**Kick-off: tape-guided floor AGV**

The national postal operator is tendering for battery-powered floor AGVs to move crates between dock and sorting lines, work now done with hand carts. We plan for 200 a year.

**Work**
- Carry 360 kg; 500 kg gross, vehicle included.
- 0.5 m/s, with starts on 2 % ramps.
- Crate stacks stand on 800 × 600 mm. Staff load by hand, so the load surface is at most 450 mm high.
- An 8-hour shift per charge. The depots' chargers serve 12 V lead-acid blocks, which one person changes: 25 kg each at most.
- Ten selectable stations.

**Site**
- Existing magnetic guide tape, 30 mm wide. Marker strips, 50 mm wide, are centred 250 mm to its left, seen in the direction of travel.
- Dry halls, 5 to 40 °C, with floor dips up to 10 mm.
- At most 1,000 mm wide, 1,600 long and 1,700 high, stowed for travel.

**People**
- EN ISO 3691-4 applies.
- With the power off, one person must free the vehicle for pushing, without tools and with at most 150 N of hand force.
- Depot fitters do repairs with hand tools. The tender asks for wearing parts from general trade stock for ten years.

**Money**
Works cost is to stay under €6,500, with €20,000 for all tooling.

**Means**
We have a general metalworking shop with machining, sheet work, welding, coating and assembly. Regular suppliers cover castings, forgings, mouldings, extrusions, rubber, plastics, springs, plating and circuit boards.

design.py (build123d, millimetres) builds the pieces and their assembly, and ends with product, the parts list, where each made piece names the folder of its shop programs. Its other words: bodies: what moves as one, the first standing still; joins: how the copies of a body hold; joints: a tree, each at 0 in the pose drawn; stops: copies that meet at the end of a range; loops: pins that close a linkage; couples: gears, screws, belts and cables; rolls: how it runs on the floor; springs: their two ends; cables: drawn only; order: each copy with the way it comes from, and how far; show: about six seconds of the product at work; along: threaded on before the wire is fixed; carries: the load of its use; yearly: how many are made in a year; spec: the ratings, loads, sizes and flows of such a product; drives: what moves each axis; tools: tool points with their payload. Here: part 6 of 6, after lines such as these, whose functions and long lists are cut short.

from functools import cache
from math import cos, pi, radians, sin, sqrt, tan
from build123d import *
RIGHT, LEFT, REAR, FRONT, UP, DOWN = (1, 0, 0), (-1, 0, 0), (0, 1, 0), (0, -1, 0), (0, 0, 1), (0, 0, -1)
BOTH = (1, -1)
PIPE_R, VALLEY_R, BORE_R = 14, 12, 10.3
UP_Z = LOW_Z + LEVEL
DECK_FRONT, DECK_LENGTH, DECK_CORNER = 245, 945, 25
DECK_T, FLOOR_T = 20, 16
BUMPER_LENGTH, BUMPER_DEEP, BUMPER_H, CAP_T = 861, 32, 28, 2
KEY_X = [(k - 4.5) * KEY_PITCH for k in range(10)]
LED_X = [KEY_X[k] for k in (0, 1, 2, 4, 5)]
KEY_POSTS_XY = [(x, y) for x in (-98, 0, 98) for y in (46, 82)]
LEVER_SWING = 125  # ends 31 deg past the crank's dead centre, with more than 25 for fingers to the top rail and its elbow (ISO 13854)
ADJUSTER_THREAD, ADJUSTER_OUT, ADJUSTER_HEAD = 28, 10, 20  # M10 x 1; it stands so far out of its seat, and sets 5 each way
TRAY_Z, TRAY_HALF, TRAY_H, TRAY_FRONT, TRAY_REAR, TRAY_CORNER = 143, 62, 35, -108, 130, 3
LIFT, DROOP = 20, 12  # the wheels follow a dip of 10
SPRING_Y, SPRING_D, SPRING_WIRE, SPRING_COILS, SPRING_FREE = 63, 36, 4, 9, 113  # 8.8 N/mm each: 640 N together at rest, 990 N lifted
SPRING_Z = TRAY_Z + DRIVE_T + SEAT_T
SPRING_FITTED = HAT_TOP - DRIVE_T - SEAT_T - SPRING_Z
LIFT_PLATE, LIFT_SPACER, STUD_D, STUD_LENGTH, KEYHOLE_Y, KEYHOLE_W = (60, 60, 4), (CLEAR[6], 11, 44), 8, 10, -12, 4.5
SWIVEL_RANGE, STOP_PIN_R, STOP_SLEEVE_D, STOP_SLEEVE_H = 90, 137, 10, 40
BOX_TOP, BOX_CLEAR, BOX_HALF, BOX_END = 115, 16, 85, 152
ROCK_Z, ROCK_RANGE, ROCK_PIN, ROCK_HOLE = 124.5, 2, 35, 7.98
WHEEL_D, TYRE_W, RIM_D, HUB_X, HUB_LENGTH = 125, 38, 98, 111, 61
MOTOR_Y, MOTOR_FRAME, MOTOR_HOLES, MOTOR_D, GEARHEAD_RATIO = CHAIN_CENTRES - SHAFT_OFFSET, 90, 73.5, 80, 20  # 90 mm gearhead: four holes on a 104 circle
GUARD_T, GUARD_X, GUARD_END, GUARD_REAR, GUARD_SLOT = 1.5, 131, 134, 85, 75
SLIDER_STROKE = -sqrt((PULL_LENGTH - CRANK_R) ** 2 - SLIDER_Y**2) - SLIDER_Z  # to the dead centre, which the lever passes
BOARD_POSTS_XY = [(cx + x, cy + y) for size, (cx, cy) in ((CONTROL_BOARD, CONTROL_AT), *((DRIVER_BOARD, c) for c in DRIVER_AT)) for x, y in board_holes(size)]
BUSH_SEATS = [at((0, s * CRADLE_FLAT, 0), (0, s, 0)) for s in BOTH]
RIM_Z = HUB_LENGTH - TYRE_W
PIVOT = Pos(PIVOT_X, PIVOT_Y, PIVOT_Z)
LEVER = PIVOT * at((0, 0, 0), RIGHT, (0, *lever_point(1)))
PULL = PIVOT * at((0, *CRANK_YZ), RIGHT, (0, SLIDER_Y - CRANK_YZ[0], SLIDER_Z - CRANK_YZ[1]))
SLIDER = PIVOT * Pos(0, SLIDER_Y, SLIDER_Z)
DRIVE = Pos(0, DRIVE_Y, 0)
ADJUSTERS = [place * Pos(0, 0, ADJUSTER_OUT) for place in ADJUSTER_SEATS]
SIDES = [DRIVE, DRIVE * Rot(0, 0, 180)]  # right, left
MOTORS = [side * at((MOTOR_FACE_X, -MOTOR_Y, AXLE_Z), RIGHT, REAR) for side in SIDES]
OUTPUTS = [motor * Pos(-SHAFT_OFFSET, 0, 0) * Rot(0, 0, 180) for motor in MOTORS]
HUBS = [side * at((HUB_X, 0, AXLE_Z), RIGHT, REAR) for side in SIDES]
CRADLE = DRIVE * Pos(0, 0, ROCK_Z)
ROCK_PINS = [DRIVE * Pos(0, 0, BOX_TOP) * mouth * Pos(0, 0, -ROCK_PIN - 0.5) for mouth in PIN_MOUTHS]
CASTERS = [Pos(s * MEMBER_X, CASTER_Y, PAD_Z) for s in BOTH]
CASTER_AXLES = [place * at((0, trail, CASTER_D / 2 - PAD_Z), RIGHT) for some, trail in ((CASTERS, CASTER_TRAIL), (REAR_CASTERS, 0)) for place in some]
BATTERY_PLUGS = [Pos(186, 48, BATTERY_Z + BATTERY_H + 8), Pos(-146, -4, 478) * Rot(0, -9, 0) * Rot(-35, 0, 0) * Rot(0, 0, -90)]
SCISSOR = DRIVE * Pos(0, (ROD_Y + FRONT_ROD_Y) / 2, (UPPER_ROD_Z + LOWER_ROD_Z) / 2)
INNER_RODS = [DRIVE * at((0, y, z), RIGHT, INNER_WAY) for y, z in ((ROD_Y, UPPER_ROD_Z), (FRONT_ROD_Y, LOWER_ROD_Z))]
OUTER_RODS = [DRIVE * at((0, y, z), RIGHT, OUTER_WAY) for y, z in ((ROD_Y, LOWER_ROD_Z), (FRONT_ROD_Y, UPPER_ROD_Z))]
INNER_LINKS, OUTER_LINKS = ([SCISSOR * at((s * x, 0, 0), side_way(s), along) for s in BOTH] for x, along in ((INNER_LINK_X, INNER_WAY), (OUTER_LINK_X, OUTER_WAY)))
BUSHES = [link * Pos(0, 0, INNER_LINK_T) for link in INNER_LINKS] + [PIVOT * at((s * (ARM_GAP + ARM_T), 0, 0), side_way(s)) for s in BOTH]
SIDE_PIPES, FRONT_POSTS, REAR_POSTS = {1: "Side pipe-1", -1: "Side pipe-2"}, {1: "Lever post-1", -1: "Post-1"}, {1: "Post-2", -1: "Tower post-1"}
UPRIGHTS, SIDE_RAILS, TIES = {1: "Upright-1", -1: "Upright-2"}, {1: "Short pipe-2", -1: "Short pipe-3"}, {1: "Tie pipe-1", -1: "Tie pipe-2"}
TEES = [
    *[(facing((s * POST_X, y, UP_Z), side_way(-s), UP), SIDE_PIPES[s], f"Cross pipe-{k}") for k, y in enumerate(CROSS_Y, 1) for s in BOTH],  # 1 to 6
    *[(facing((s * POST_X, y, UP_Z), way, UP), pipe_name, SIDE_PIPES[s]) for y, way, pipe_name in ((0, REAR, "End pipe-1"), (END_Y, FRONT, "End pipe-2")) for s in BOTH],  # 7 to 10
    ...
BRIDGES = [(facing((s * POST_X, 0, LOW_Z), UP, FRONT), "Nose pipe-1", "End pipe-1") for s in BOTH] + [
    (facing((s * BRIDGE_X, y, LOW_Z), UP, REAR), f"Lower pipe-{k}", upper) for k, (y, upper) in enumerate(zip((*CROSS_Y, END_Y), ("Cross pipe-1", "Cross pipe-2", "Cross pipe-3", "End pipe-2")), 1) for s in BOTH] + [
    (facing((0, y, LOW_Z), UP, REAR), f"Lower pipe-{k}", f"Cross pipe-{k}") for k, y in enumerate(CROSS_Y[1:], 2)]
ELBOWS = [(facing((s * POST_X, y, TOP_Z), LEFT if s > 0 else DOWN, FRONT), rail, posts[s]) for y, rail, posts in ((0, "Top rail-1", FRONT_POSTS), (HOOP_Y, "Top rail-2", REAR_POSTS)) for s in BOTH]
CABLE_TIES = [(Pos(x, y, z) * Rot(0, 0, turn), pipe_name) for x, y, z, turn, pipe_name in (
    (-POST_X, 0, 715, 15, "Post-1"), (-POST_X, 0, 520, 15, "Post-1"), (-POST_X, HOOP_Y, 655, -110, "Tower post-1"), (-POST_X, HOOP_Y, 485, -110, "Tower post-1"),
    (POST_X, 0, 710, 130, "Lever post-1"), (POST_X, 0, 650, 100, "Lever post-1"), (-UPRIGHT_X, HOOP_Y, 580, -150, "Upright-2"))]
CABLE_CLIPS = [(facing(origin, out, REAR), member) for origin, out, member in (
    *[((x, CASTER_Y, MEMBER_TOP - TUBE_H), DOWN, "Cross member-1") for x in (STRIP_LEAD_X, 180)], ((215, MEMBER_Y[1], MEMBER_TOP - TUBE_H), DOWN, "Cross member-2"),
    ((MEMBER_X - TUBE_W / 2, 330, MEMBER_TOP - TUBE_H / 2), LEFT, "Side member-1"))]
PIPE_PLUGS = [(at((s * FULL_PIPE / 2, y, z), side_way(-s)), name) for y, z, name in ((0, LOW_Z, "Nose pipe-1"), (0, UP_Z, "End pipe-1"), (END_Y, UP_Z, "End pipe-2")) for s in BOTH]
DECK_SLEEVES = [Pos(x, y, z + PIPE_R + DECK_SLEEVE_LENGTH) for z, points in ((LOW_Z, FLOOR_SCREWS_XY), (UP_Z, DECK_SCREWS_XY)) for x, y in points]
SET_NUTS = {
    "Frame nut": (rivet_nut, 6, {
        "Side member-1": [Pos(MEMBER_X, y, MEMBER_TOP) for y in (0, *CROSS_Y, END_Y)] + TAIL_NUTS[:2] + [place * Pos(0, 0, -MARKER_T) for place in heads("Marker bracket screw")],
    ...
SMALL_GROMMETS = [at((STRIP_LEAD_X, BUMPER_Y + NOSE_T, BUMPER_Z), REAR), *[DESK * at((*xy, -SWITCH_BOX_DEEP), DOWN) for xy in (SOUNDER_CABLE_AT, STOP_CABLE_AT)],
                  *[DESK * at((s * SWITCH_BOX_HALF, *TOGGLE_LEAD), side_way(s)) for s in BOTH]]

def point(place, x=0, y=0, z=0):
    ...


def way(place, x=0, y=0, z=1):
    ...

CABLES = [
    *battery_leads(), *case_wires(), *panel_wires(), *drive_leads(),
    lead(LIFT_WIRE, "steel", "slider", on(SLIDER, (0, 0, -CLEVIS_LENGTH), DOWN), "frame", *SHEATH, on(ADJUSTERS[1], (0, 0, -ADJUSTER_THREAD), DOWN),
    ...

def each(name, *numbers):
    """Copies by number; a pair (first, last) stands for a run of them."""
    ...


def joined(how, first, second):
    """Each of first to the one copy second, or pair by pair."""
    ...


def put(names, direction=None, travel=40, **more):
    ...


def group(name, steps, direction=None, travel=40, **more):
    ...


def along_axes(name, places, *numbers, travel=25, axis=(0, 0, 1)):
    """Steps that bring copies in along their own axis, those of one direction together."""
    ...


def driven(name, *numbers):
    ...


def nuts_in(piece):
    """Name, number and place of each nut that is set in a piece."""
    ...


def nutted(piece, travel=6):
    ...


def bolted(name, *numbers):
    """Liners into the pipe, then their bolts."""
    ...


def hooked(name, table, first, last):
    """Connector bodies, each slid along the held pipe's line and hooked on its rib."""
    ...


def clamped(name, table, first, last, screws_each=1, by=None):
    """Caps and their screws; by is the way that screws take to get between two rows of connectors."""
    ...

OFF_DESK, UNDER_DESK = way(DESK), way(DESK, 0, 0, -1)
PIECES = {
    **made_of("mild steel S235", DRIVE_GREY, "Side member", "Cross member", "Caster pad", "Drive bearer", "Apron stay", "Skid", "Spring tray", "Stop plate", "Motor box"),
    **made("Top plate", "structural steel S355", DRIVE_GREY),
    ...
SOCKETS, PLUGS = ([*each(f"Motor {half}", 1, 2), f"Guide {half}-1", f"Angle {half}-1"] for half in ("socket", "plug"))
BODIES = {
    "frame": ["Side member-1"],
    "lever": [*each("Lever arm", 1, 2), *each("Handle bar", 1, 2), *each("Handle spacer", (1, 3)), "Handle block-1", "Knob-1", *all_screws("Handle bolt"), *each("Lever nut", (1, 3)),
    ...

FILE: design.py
JOINTS = [
    # Raised, the lever is held by the cable's pull past dead centre, with 14 N m: the knob must be drawn 225 mm, at first with 33 N
    {"name": "lift lever", "type": "hinge", "on": "frame", "moves": "lever", "at": point(PIVOT), "axis": LEFT, "range": [0, LEVER_SWING], "holds_by": "hand"},
    {"name": "crank pin", "type": "hinge", "on": "lever", "moves": "pull link", "at": point(PULL), "axis": LEFT},
    {"name": "cable slider", "type": "slide", "on": "frame", "moves": "slider", "at": point(SLIDER), "axis": UP},
    {"name": "nipple", "type": "cord", "on": "frame", "moves": "nipple", "at": point(ADJUSTERS[1], z=-ADJUSTER_THREAD), "axis": DOWN},
    {"name": "drive lift", "type": "slide", "on": "frame", "moves": "tray", "at": point(DRIVE, z=TRAY_Z), "axis": UP, "range": [-DROOP, LIFT]},
    {"name": "inner links", "type": "hinge", "on": "frame", "moves": "inner links", "at": point(INNER_RODS[0]), "axis": RIGHT},
    {"name": "outer links", "type": "hinge", "on": "inner links", "moves": "outer links", "at": point(SCISSOR), "axis": RIGHT},
    # The left battery's plug hangs free on its leads
    {"name": "hanging plug", "type": "hinge", "on": "frame", "moves": "hanging plug", "at": point(BATTERY_PLUGS[1]), "axis": way(BATTERY_PLUGS[1], 0, 1, 0), "slack": True},
    {"name": "swivel", "type": "hinge", "on": "tray", "moves": "carrier", "at": point(DRIVE, z=BOX_TOP), "axis": UP, "range": [-SWIVEL_RANGE, SWIVEL_RANGE]},
    {"name": "axle rock", "type": "hinge", "on": "carrier", "moves": "motor box", "at": point(CRADLE), "axis": REAR, "range": [-ROCK_RANGE, ROCK_RANGE], "holds_by": "load",
     "after": {"lift lever": LEVER_SWING}},
]
# The nipple rises with the slider, less 2.4 mm of stretch: 12 mm free, then 20 with the lift plate, of which 3.5 come back past dead centre.
COUPLES = [{"follows": "nipple", "drive": "cable slider", "ratio": -(DROOP + LIFT) / SLIDER_STROKE, "cable": True},
           {"follows": "drive lift", "drive": "cable slider", "ratio": LIFT / SLIDER_STROKE, "cable": True}]
DRIVES, WHEELS = [], []
for k, side in enumerate(("right", "left"), 1):
    BODIES |= {
        f"{side} wheel": [f"Wheel hub-{k}", f"Tyre-{k}", f"Wheel sprocket-{k}", f"Bearing spacer-{k}", *each("Wheel bearing outer", 2 * k - 1, 2 * k), *each("Sprocket screw", (4 * k - 3, 4 * k))],
        f"{side} output": [f"Output shaft-{k}", f"Shaft key-{k}", f"Motor sprocket-{k}", f"Sprocket set screw-{k}"],
        f"{side} rotor": [f"Motor rotor-{k}"],
        f"{side} caster": [f"Caster fork-{k}"], f"{side} caster wheel": [f"Caster wheel-{k}"], f"{side} rear wheel": [f"Rear wheel-{k}"]}
    JOINTS += [{"name": name, "type": "hinge", "on": on, "moves": name, "at": where, "axis": axis} for name, on, where, axis in (
        (f"{side} wheel", "motor box", point(HUBS[k - 1], z=RIM_Z + TYRE_W / 2), RIGHT), (f"{side} output", "motor box", point(OUTPUTS[k - 1]), RIGHT),
        (f"{side} rotor", "motor box", point(MOTORS[k - 1], z=-100), RIGHT), (f"{side} caster", "frame", point(CASTERS[k - 1], z=-14), UP),
        (f"{side} caster wheel", f"{side} caster", point(CASTER_AXLES[k - 1]), RIGHT), (f"{side} rear wheel", "frame", point(CASTER_AXLES[k + 1]), RIGHT))]
    COUPLES += [{"follows": f"{side} output", "drive": f"{side} wheel", "between": [f"Motor sprocket-{k}", f"Wheel sprocket-{k}"], "belt": f"Chain-{k}"},
                {"follows": f"{side} rotor", "drive": f"{side} output", "ratio": GEARHEAD_RATIO, "between": [f"Motor rotor-{k}", f"Output shaft-{k}"], "unit": True}]
    # 0.32 N m at 3,060 rpm, times 20 x 2, times 0.83 for gearhead and chain; half as much again for a few seconds.
    # 520 kg on a 2% grade, rolling at 0.02 and gaining 0.2 m/s2, ask 308 N, or 9.6 N m a wheel. The wheels press with 840 N, 660 in a 10 mm dip: friction of 0.37 and 0.47 will do.
    DRIVES += [{"joint": f"{side} wheel", "by": [f"Motor stator-{k}", f"Motor rotor-{k}"], "rated": 10.6, "peak": 16, "speed": 459, "brake": True}]
    WHEELS += [[f"{side} wheel", f"Tyre-{k}"], [f"{side} caster wheel", f"Caster wheel-{k}"], [f"{side} rear wheel", f"Rear wheel-{k}"]]

JOINS = [
    # MIG fillet welds
    *[[member, side, "weld"] for member in each("Cross member", (1, 3)) for side in each("Side member", 1, 2)],
    *joined("weld", each("Caster pad", (1, 4)), each("Side member", 1, 2, 1, 2)), *joined("weld", each("Caster pad", (1, 4)), each("Cross member", 1, 1, 3, 3)),
    *joined("weld", each("Drive bearer", 1, 1, 2, 2), each("Cross member", 1, 2, 1, 2)), *joined("weld", each("Apron stay", 1, 2), "Cross member-1"),
    *joined("weld", each("Skid", 1, 2), "Cross member-1"), *joined("weld", each("Skid", 1, 2), each("Drive bearer", 1, 2)),
    *joined("weld", each("Handle bar", 1, 2), "Handle block-1"),
    *[[f"{name} {half}-{k}", pipe_name, "clamp"] for name, table in (("Tee", TEES), ("Bridge", BRIDGES), ("Elbow", ELBOWS))
      for k, (_, *pipes) in enumerate(table, 1) for pipe_name in pipes for half in ("cap", "body")],
    *joined("tie", each("Cable tie", (1, len(CABLE_TIES))), [pipe_name for _, pipe_name in CABLE_TIES]),
    *joined("tie", ["Upright-1", "Console coupling-1"], "Coupling tie-1"),
    *joined("glue", each("Cable clip", (1, len(CABLE_CLIPS))), [member for _, member in CABLE_CLIPS]),
    *joined("press", each("Pipe plug", (1, len(PIPE_PLUGS))), [pipe_name for _, pipe_name in PIPE_PLUGS]),
    # Clinch nuts are pressed in; rivet nuts are upset behind the wall
    *[[f"{name}-{k}", piece, "press"] for piece in dict.fromkeys(owner for *_, pieces in SET_NUTS.values() for owner in pieces) for name, k, _ in nuts_in(piece)],
    *joined("press", each("Board standoff", (1, len(BOARD_POSTS_XY))), "Chassis plate-1"), *joined("press", each("Key standoff", (1, len(KEY_POSTS_XY))), "Console cover-1"),
    ["Bumper switch-1", "Bumper rail-1", "glue"], *joined("glue", each("Bumper cap", 1, 2), "Bumper rubber-1"), *joined("glue", each("Bumper cap", 1, 2), "Bumper rail-1"),
    *joined("rests", each("Battery", 1, 2), "Battery floor-1"), ["Battery plug-1", "Battery-1", "rests"],
    *joined("clamp", [*each("Minus terminal", 1, 2), *each("Plus terminal", 1, 2)], each("Battery", 1, 2, 1, 2)),
    ["Switch terminals-1", "Switch box-1", "glue"], ["Power switch-1", "Desk plate-1", "snap"], ["Overlay-1", "Console cover-1", "glue"],
    *joined("solder", [*each("Key switch", (1, len(KEY_X))), *each("Key lamp", (1, len(LED_X)))], "Key board-1"),
    *joined("press", each("Lever arm", 1, 2), "Crank pin-1"), ["Lever stop pin-1", "Lever bracket-1", "press"], ["Heel pad-1", "Lever bracket-1", "glue"],
    *joined("glue", ["Angle magnet-1", "Kingpin-1"], "Magnet holder-1"), *joined("press", each("Swivel bearing inner", 1, 2), "Kingpin-1"),
    *joined("press", [*each("Swivel bearing outer", 1, 2), *each("Rocking bush", 1, 2)], "Bearing carrier-1"), *joined("press", each("Rocking pin", 1, 2), "Swivel housing-1"),
    ["Drive socket-1", "Socket clamp-1", "clamp"],
    *joined("press", each("Wheel bearing outer", (1, 4)), each("Wheel hub", 1, 1, 2, 2)), *joined("overmould", each("Tyre", 1, 2), each("Wheel hub", 1, 2)),
    *joined("press", each("Small grommet", (1, 5)), ["Bumper carrier-1", *["Switch box-1"] * 4]),
    *joined("press", [*each("Plug grommet", (1, 3)), "Oval grommet-1"], ["Marker bracket-1", "Scanner bracket-1", "Motor box-1", "Motor box-1"]),
    *joined("press", each("Large grommet", 1, 2), ["Switch box-1", "Desk plate-1"]),
    *joined("glue", ["Guide board-1", "Guide potting-1"], "Guide case-1"),
    *joined("snap", SOCKETS, "Plug bracket-1"), *joined("snap", PLUGS, SOCKETS),
]


def gearmotor_steps(k):
    outward = way(MOTORS[k - 1])
    inward = way(MOTORS[k - 1], z=-1)
    return [
        *group(f"gearmotor {k}", [
            put([f"{name}-{k}" for name in ("Gearhead", "Output shaft", "Motor stator", "Motor rotor", "Motor brake", "Motor encoder")]),
            put(f"Motor cover-{k}", inward, 70), *driven("Motor cover screw", 2 * k - 1, 2 * k)], path=[way(MOTORS[k - 1], z=-36), [0, 0, -110]]),
        put(each("Gearhead washer", (4 * k - 3, 4 * k)), outward, 10), *driven("Gearhead screw", (4 * k - 3, 4 * k)),
        put(f"Shaft key-{k}", way(OUTPUTS[k - 1], 1, 0, 0), 10), put(f"Motor sprocket-{k}", outward, 30), *driven("Sprocket set screw", k)]


def wheel_steps(k):
    """The tyre is pressed and cured on its hub, and "poured" stands for that"""
    outward, inward = way(HUBS[k - 1]), way(HUBS[k - 1], z=-1)
    return [
        put(f"Axle shim-{k}", outward, 100), put(f"Axle spacer-{2 * k - 1}", outward, 100),
        *group(f"wheel {k}", [
            put(f"Wheel hub-{k}"), put(f"Tyre-{k}", in_place="poured"), put([f"Wheel bearing {part}-{2 * k - 1}" for part in ("inner", "outer")], inward, 65),
            put(f"Bearing spacer-{k}", inward, 55), put(f"Axle spacer-{2 * k}", inward, 55), put([f"Wheel bearing {part}-{2 * k}" for part in ("inner", "outer")], inward, 25),
            put(f"Wheel sprocket-{k}", inward, 15), *driven("Sprocket screw", (4 * k - 3, 4 * k))], outward, 90),
        put(f"Axle circlip-{k}", outward, 12), put(f"Chain-{k}", in_place="opened"),
        put(f"Chain guard-{k}", way(SIDES[k - 1], 0, -1, 0), GUARD_REAR + GUARD_END), *driven("Guard screw", (2 * k - 1, 2 * k))]


def scissor_steps(k):
    """The bush and its screw go in through the arch in the top plate's side."""
    outward, ends = way(INNER_LINKS[k - 1]), (2 * k - 1, 2 * k, 2 * k + 3, 2 * k + 4)
    return [put(f"Inner link-{k}", path=[way(INNER_LINKS[k - 1], z=25.5), [0, 0, -80]]), put(f"Outer link-{k}", path=[way(OUTER_LINKS[k - 1], z=18), [0, 0, -80]]),
            put(f"Pivot bush-{k}", outward, 10), *driven("Pivot screw", k), put(each("Rod washer", *ends), outward, 13), put(each("Rod nut", *ends), outward, 11.5)]


SUSPENSION_STEPS = [
    put("Spring tray-1"), put(each("Spring seat", 1, 2), UP), *driven("Seat screw", 1, 2), put(each("Spring", 1, 2), UP), put(each("Lift spacer", (1, 4)), UP), put("Lift plate-1", UP),
    *group("top plate", [put("Top plate-1"), put(each("Spring seat", 3, 4), DOWN, 50), put("Lift yoke-1", UP, 10), *driven("Yoke screw")], UP),
    put([*each("Inner rod", 1, 2), *each("Outer rod", 1, 2)], RIGHT, 200), *scissor_steps(1), *scissor_steps(2)]
DRIVE_STEPS = [
    put("Motor box-1"), *nutted("Motor box-1"), put("Plug grommet-3", FRONT, 10), put("Oval grommet-1", UP, 10),
    *group("swivel", [
        put("Bearing carrier-1"), *along_axes("Rocking bush", BUSH_SEATS, travel=12), put(["Swivel bearing inner-1", "Swivel bearing outer-1"], UP, 20), put("Kingpin spacer-1", DOWN, 30),
        put(["Swivel bearing inner-2", "Swivel bearing outer-2"], DOWN, 20), put("Kingpin-1", UP, 45), put("Kingpin circlip-1", DOWN, 15), put("Magnet holder-1", DOWN, 15), put("Angle magnet-1", DOWN, 10),
        put("Bearing cap-1", DOWN, 15), *driven("Cap screw"), put("Angle sensor-1", DOWN, 15), *driven("Angle sensor screw"),
        put("Swivel housing-1", DOWN, 60), *along_axes("Rocking pin", ROCK_PINS, travel=40)], UP, 45),
    # The drive cable is fed down through its slot, sockets first, and clamped; they snap into their bracket before that is screwed in.
    *driven("Housing screw"), put("Cable clamp-1", path=[[-5, 0, 0], [0, 0, -80]]), put("Clamp nut-1", path=[[-16, 0, 0], [0, 0, -80]]), *driven("Box clamp screw"),
    *group("sockets", [put("Plug bracket-1"), *nutted("Plug bracket-1"), put(SOCKETS, RIGHT, 18)], DOWN, 50), *driven("Plug bracket screw"),
    put("Stop sleeve-1", UP, 10), *driven("Stop pin screw"), put("Stop pin washer-1", DOWN, 15), put("Stop pin nut-1", DOWN, 15),
    *gearmotor_steps(1), *gearmotor_steps(2), put("Axle-1", RIGHT, 280), *wheel_steps(1), *wheel_steps(2),
    *group("guide sensor", [put("Guide case-1"), put("Guide board-1", REAR, 20), put("Guide potting-1", in_place="poured"), put("Guide bracket-1", FRONT, 70), *driven("Guide screw")], FRONT),
    put(each("Guide washer", 1, 2), FRONT, 10), *driven("Guide bracket screw"), put(PLUGS, path=[[-14, 0, 0], [0, 0, -50]]), put("Sleeve tie-1", in_place="tied"),
    *group("stop plate", [put("Stop plate-1"), *nutted("Stop plate-1"), put("Cable clamp-2", UP, 10), *driven("Clamp screw", 1)], UP, 30),
    *group("suspension", SUSPENSION_STEPS, UP), *driven("Kingpin screw"),
    # The lift cable's nipple comes down through the yoke and the keyhole's eye; its adjuster follows along the rope.
    put("Cable stud-1", path=[[0, KEYHOLE_Y, 0], [0, 0, 30], [0, -KEYHOLE_Y, 0], [0, 0, 50]]), put("Adjuster nut-2", UP, 10), put("Cable adjuster-2", UP, 30)]

CONTROL_STEPS = [
    put("Control case-1"), *nutted("Control case-1"), put("Entry plate-1", DOWN, 15), *driven("Entry screw"),
    *group("chassis", [
        put("Chassis plate-1"), put(each("Board standoff", (1, len(BOARD_POSTS_XY))), REAR, 15), put(["Control board-1", *each("Driver board", 1, 2)], FRONT), *driven("Board screw"),
        put(["Converter-1", "Safety relay-1", "Contactor-1", "Main fuse-1", "Branch fuses-1", "Terminal block-1", "Drive terminals-1"], FRONT), *driven("Gear screw")], path=[[0, -3, 0], [260, 0, 0]]),
    put("Service socket-1", UP, 15), put("Socket nut-1", DOWN, 10), put(each("Case hanger", 1, 2), REAR), *driven("Hanger screw")]
DESK_STEPS = [
    put("Desk plate-1"), *nutted("Desk plate-1"), put("Stop ring-1", OFF_DESK, 10),
    put(["Stop button-1", "Start button-1", "Blanking plug-1", "Panel lamp-1", "Power switch-1"], OFF_DESK, 50), put([*each("Switch nut", (1, 3)), "Lamp nut-1"], UNDER_DESK, 50),
    put(each("Toggle switch", 1, 2), UNDER_DESK, 25), put(each("Toggle nut", 1, 2), OFF_DESK, 20),
    *group("switch box", [put("Switch box-1"), *nutted("Switch box-1"), put("Switch terminals-1", OFF_DESK, 65),
                          *along_axes("Small grommet", SMALL_GROMMETS, (2, 5), travel=8), put("Large grommet-1", UNDER_DESK, 8)], UNDER_DESK, 50), *driven("Panel screw"),
    put("Console base-1", OFF_DESK), *nutted("Console base-1"), *driven("Console foot screw"), put("Large grommet-2", UNDER_DESK, 8),
    *group("console", [
        put("Console cover-1"), put(each("Key standoff", (1, len(KEY_POSTS_XY))), OFF_DESK, 15), put("Overlay-1", OFF_DESK, 10),
        *group("keys", [put("Key board-1"), put([*each("Key switch", (1, len(KEY_X))), *each("Key lamp", (1, len(LED_X)))], OFF_DESK, 10)], UNDER_DESK),
        *driven("Key board screw")], OFF_DESK),
    *driven("Console screw")]
LEVER_STEPS = [
    put("Lever bracket-1"), *nutted("Lever bracket-1"), put("Heel pad-1", FRONT), put("Cable anchor-1", DOWN, 20), *driven("Anchor screw"),
    *group("lever", [
        put("Handle block-1"), put("Handle bar-1", RIGHT, 10), put("Handle bar-2", LEFT, 10), put("Knob-1", way(LEVER, 1, 0, 0), 25), put(each("Handle spacer", (1, 3)), way(LEVER, 0, -1, 0), 25),
        put("Lever arm-2", LEFT, 10), put("Crank pin-1", RIGHT, 10), put("Crank spacer-2", RIGHT), put("Pull link-1", RIGHT), put("Crank spacer-1", RIGHT), put("Lever arm-1", RIGHT, 15),
        *driven("Handle bolt"), put(each("Lever nut", (1, 3)), RIGHT, 12)], FRONT, 70),
    *along_axes("Pivot bush", BUSHES, 3, 4, travel=10), *along_axes("Pivot washer", BUSHES[2:], travel=10), put(each("Pivot nut", 1, 2), (0, -0.9, 0.44)), *driven("Lever pivot screw"),
    put("Lever stop pin-1", LEFT, 50), *driven("Cheek screw"), put("Lever plate-1", REAR, 60), *driven("Lever bracket screw")]
BUMPER_STEPS = [
    put("Bumper carrier-1"), put("Small grommet-1", REAR, 8), put("Bumper rail-1", FRONT), *driven("Rail screw"), put("Bumper switch-1", FRONT, 10), put("Bumper rubber-1", RIGHT, BUMPER_LENGTH + 10),
    put("Bumper cap-1", RIGHT, 10), put("Bumper cap-2", LEFT, 10)]
ORDER = [
    put("Side member-1"), put(each("Cross member", (1, 3)), LEFT), put("Side member-2", LEFT), put([*each("Caster pad", (1, 4)), *each("Drive bearer", 1, 2), *each("Apron stay", 1, 2)], DOWN), put(each("Skid", 1, 2), FRONT),
    *nutted("Side member-1", 15), *nutted("Side member-2", 15), *along_axes("Cable clip", [place for place, _ in CABLE_CLIPS], travel=10),
    *[put([f"{name}-{k}" for name in names], DOWN) for names in (("Caster plate", "Caster fork", "Caster wheel"), ("Rear fork", "Rear wheel")) for k in (1, 2)], *driven("Caster bolt"),
    put("Tail weight-1", REAR, 80), *driven("Tail screw"), *group("drive", DRIVE_STEPS, DOWN, 90), *driven("Drive bolt"),
    put("Cable clamp-3", DOWN, 15), *group("drive coupling", [put(["Drive socket-1", "Drive plug-1"]), put("Socket clamp-1", FRONT)], UP), *driven("Clamp screw", 2, 3),
    *group("marker", [put("Marker bracket-1"), put("Plug grommet-1", UP, 8), put("Marker sensor-1", DOWN), *driven("Marker screw")], RIGHT), *driven("Marker bracket screw"),
    put(["Nose pipe-1", *each("Lower pipe", (1, 4))], UP), *nutted("Lower pipe-1", 12), *bolted("Frame screw"),
    *group("scanner", [put("Scanner bracket-1"), put("Plug grommet-2", REAR, 8), *nutted("Scanner bracket-1"), put("Scanner-1", FRONT), *driven("Scanner screw")], DOWN), *bolted("Apron screw", 3, 4),
    *group("apron", [put("Apron-1"), *nutted("Apron-1"), *group("bumper", BUMPER_STEPS, DOWN), *driven("Carrier screw")], FRONT, 120),
    *bolted("Apron screw", 1, 2), *driven("Stay screw"), put("Battery floor-1", UP), put(each("Deck sleeve", 1, 2), UP, 20), *driven("Floor screw"),
    *hooked("Bridge", BRIDGES, 1, len(BRIDGES)), put("End pipe-1", FRONT), put([*each("Cross pipe", (1, 3)), "End pipe-2"], REAR), *clamped("Bridge", BRIDGES, 1, len(BRIDGES), 2, UP),
    put(each("Tee body", (1, 6)), DOWN, 25), *hooked("Tee", TEES, 7, 12), put([*each("Side pipe", 1, 2), "Short pipe-1"], UP), *clamped("Tee", TEES, 1, 12),
    *hooked("Tee", TEES, 13, 18), put([*FRONT_POSTS.values(), *REAR_POSTS.values(), *UPRIGHTS.values()], UP), *clamped("Tee", TEES, 13, 18),
    *[step for name in list(SET_NUTS["Pipe nut"][2])[1:] for step in nutted(name, 12)], *along_axes("Pipe plug", [place for place, _ in PIPE_PLUGS], travel=12, axis=(0, 0, -1)),
    put("Deck-1", path=[[0, 0, 8], [0, 60, 0], [0, 0, 40]]), put(each("Deck sleeve", (3, len(DECK_SLEEVES))), UP, 25), *driven("Deck screw"),
    *hooked("Tee", TEES, 19, 22), put(SIDE_RAILS[1], RIGHT), put(SIDE_RAILS[-1], LEFT), *clamped("Tee", TEES, 19, 22),
    put([*each("Elbow body", (1, 4)), *each("Tee body", 23, 24)], REAR), put(each("Top rail", 1, 2), FRONT), *clamped("Elbow", ELBOWS, 1, 4, by=UP), *clamped("Tee", TEES, 23, 24),
    *hooked("Tee", TEES, 25, 28), put(list(TIES.values()), UP), *clamped("Tee", TEES, 25, 28),
    *group("control unit", CONTROL_STEPS, FRONT, 260), *bolted("Hanger bolt"),
    *[put(each("Hanger nut", k, k + 1), path=[[0, -20, 0], [s * 80, 0, 0]]) for k, s in zip((1, 3), BOTH)],
    *group("desk", DESK_STEPS, path=[[0, -4, 0], [0, -100, 100]]), *bolted("Desk bolt"),
    *group("tower", [put("Tower bracket-1"), put(["Tower body-1", "Green lamp-1", "Amber lamp-1", "Red lamp-1", "Tower cap-1"], UP, 25), put("Tower nut-1", DOWN, 20)], REAR), *bolted("Tower bolt"),
    put(each("Tower bracket nut", 1, 2), REAR, 12),
    *group("lift lever", LEVER_STEPS, LEFT), put(each("Lever nut", 4, 5), LEFT, 9), *bolted("Lever plate bolt"),
    # The cable's other end: the rope goes through the anchor's slit, then the adjuster is screwed in and the clevis pinned.
    put("Clevis-1", path=[[0, -26, 0], [-80, 0, 0]]), put("Adjuster nut-1", DOWN, 10), put("Cable adjuster-1", DOWN, 30), put("Slider pin-1", LEFT, 50), put("Slider clip-1", REAR, 20),
    *group("cover", [put("Control cover-1"), *nutted("Control cover-1"), put("Sounder-1", FRONT), *driven("Sounder screw")], path=[[0, -60, 0], [0, 0, -30], [0, -120, 0]]), *driven("Cover screw"), *driven("Side screw"),
    put(each("Battery", 1, 2), path=[[0, 0, 74], [0, -230, 0]]), put([*each("Minus terminal", 1, 2), *each("Plus terminal", 1, 2)], UP, 25), put(each("Battery plug", 1, 2), UP, 30),
    put("Console coupling-1", FRONT), put([*each("Cable tie", (1, len(CABLE_TIES))), "Coupling tie-1", *each("Bundle tie", 1, 2)], in_place="tied"),
]

product = {
    "name": "Tape-guided floor AGV, 500 kg class",
    "yearly": 200,
    "pieces": PIECES,
    "bodies": BODIES,
    "joins": JOINS,
    "joints": JOINTS,
    "loops": [
        {"between": ["slider", "pull link"], "at": point(SLIDER), "axis": RIGHT},
        {"between": ["tray", "inner links"], "type": "slot", "at": point(INNER_RODS[1]), "axis": RIGHT, "along": REAR},
        {"between": ["tray", "outer links"], "at": point(OUTER_RODS[0]), "axis": RIGHT},
        {"between": ["frame", "outer links"], "type": "slot", "at": point(OUTER_RODS[1]), "axis": RIGHT, "along": REAR}],
    "stops": [
        *[{"joint": "lift lever", "at": end, "between": ["Lever arm-1", stop]} for end, stop in ((0, "Heel pad-1"), (LEVER_SWING, "Lever stop pin-1"))],
        *[{"joint": "drive lift", "at": end, "between": ["Inner rod-2", "Spring tray-1"]} for end in (-DROOP, LIFT)],
        *[{"joint": "swivel", "at": s * SWIVEL_RANGE, "between": ["Stop sleeve-1", "Stop plate-1"]} for s in BOTH],
        *[{"joint": "axle rock", "at": s * ROCK_RANGE, "between": ["Motor box-1", "Bearing carrier-1"]} for s in BOTH]],
    "couples": COUPLES,
    "drives": DRIVES,
    "springs": [{"copy": f"Spring-{k}", "from": ["tray", point(DRIVE, 0, s * SPRING_Y, SPRING_Z)], "to": ["frame", point(DRIVE, 0, s * SPRING_Y, SPRING_Z + SPRING_FITTED)]} for k, s in enumerate(BOTH, 1)],
    "rolls": {"along": FRONT, "wheels": WHEELS},
    # Rails
    #   24 V battery, 30 A: two 12 V blocks in series on the terminal block, a 40 A fuse on each plus post, 6 mm2 leads, 50 A plugs, 30 A main fuse.
    #     The blocks are charged through their plugs, by a charger that isn't part of the cart.
    #   24 V drive, 18 A peak: from the main fuse through the contactor, 6 mm2, then through a 10 A branch fuse to each driver board, 2.5 mm2.
    #   24 V control, 1.8 A: from the main fuse through a 3 A branch fuse, the power switch and the converter to the control board and the safety relay.
    #   24 V enable, 0.8 A: from the control rail through a contact of the safety relay and the scanner's relay to a 1 A fuse on each driver board.
    #     It alone feeds the brakes, the gate drivers and the drivers' processors, and it charges their capacitors before the contactor closes.
    #     When it opens, a diode from ground carries the brake's current on, and 10k in each command line keeps the control board from feeding a dead driver.
    #   5 V logic, 0.5 A: from the control board's regulator to console, guide sensor and angle sensor.
    # Loads and inputs
    #   Each motor (5.5 A, 9 A peak), its brake (0.3 A), Hall sensors and encoder: its driver board, by drive terminals, drive cable, drive plug, and a 12-way plug in the motor box.
    #   Guide sensor (serial) and angle sensor (analogue): the control board's drive socket, by the same cable and a 4-way and a 3-way plug in the motor box.
    #   Scanner, marker sensor, signal tower, console: each its own cable and socket on the control board. Only the two drivers' sockets are alike,
    #     and the 5 V ones are of a finer pitch than those that carry 24 V.
    #   Power switch, start button, toggle switches, lamp and sounder: the panel cable, by the switch terminals.
    #   The set-up PC: the service socket, on the control board's RS-232C port. There is no fan.
    # Stopping, with no processor in the way
    #   Stop button (by the stop cable) and bumper switch: two channels each into the safety relay, which finds a short between them.
    #   Either opens the contactor's coil and the enable rail: the bridges stop switching, so nothing is pumped back, and the brakes close whatever the motors generate.
    #   The relay stays off until the start button's second contact resets it, through the contactor's mirror contact, so a welded contactor bars a restart.
    #   The scanner slows the cart in its outer field; its inner field, 0.4 m deep, drops the enable rail. The loaded cart stops from 0.5 m/s in 0.2 m.
    "cables": CABLES,
    "order": ORDER,
    "tools": [{"on": "Deck-1", "at": [0, DECK_FRONT + DECK_LENGTH / 2, UP_Z + PIPE_R + DECK_T], "payload_kg": 360}],
    "carries": [{"on": ["Deck-1"], "newtons": 3530}],
    "show": [
        {"light": True, "seconds": 0.3}, {"move": {"roll": 600}, "seconds": 1.4, "steady": True},
        *[{"move": dict.fromkeys(("swivel", "right caster", "left caster"), angle), "seconds": 0.7} for angle in (60, 0)],
        {"move": {"roll": 900}, "seconds": 0.9},
        {"move": {"lift lever": LEVER_SWING}, "seconds": 1.2}, {"move": {"lift lever": 0}, "seconds": 1}],
    "spec": {"grams": 140000, "volts": 24, "watts": 260, "run_hours": 8},
}
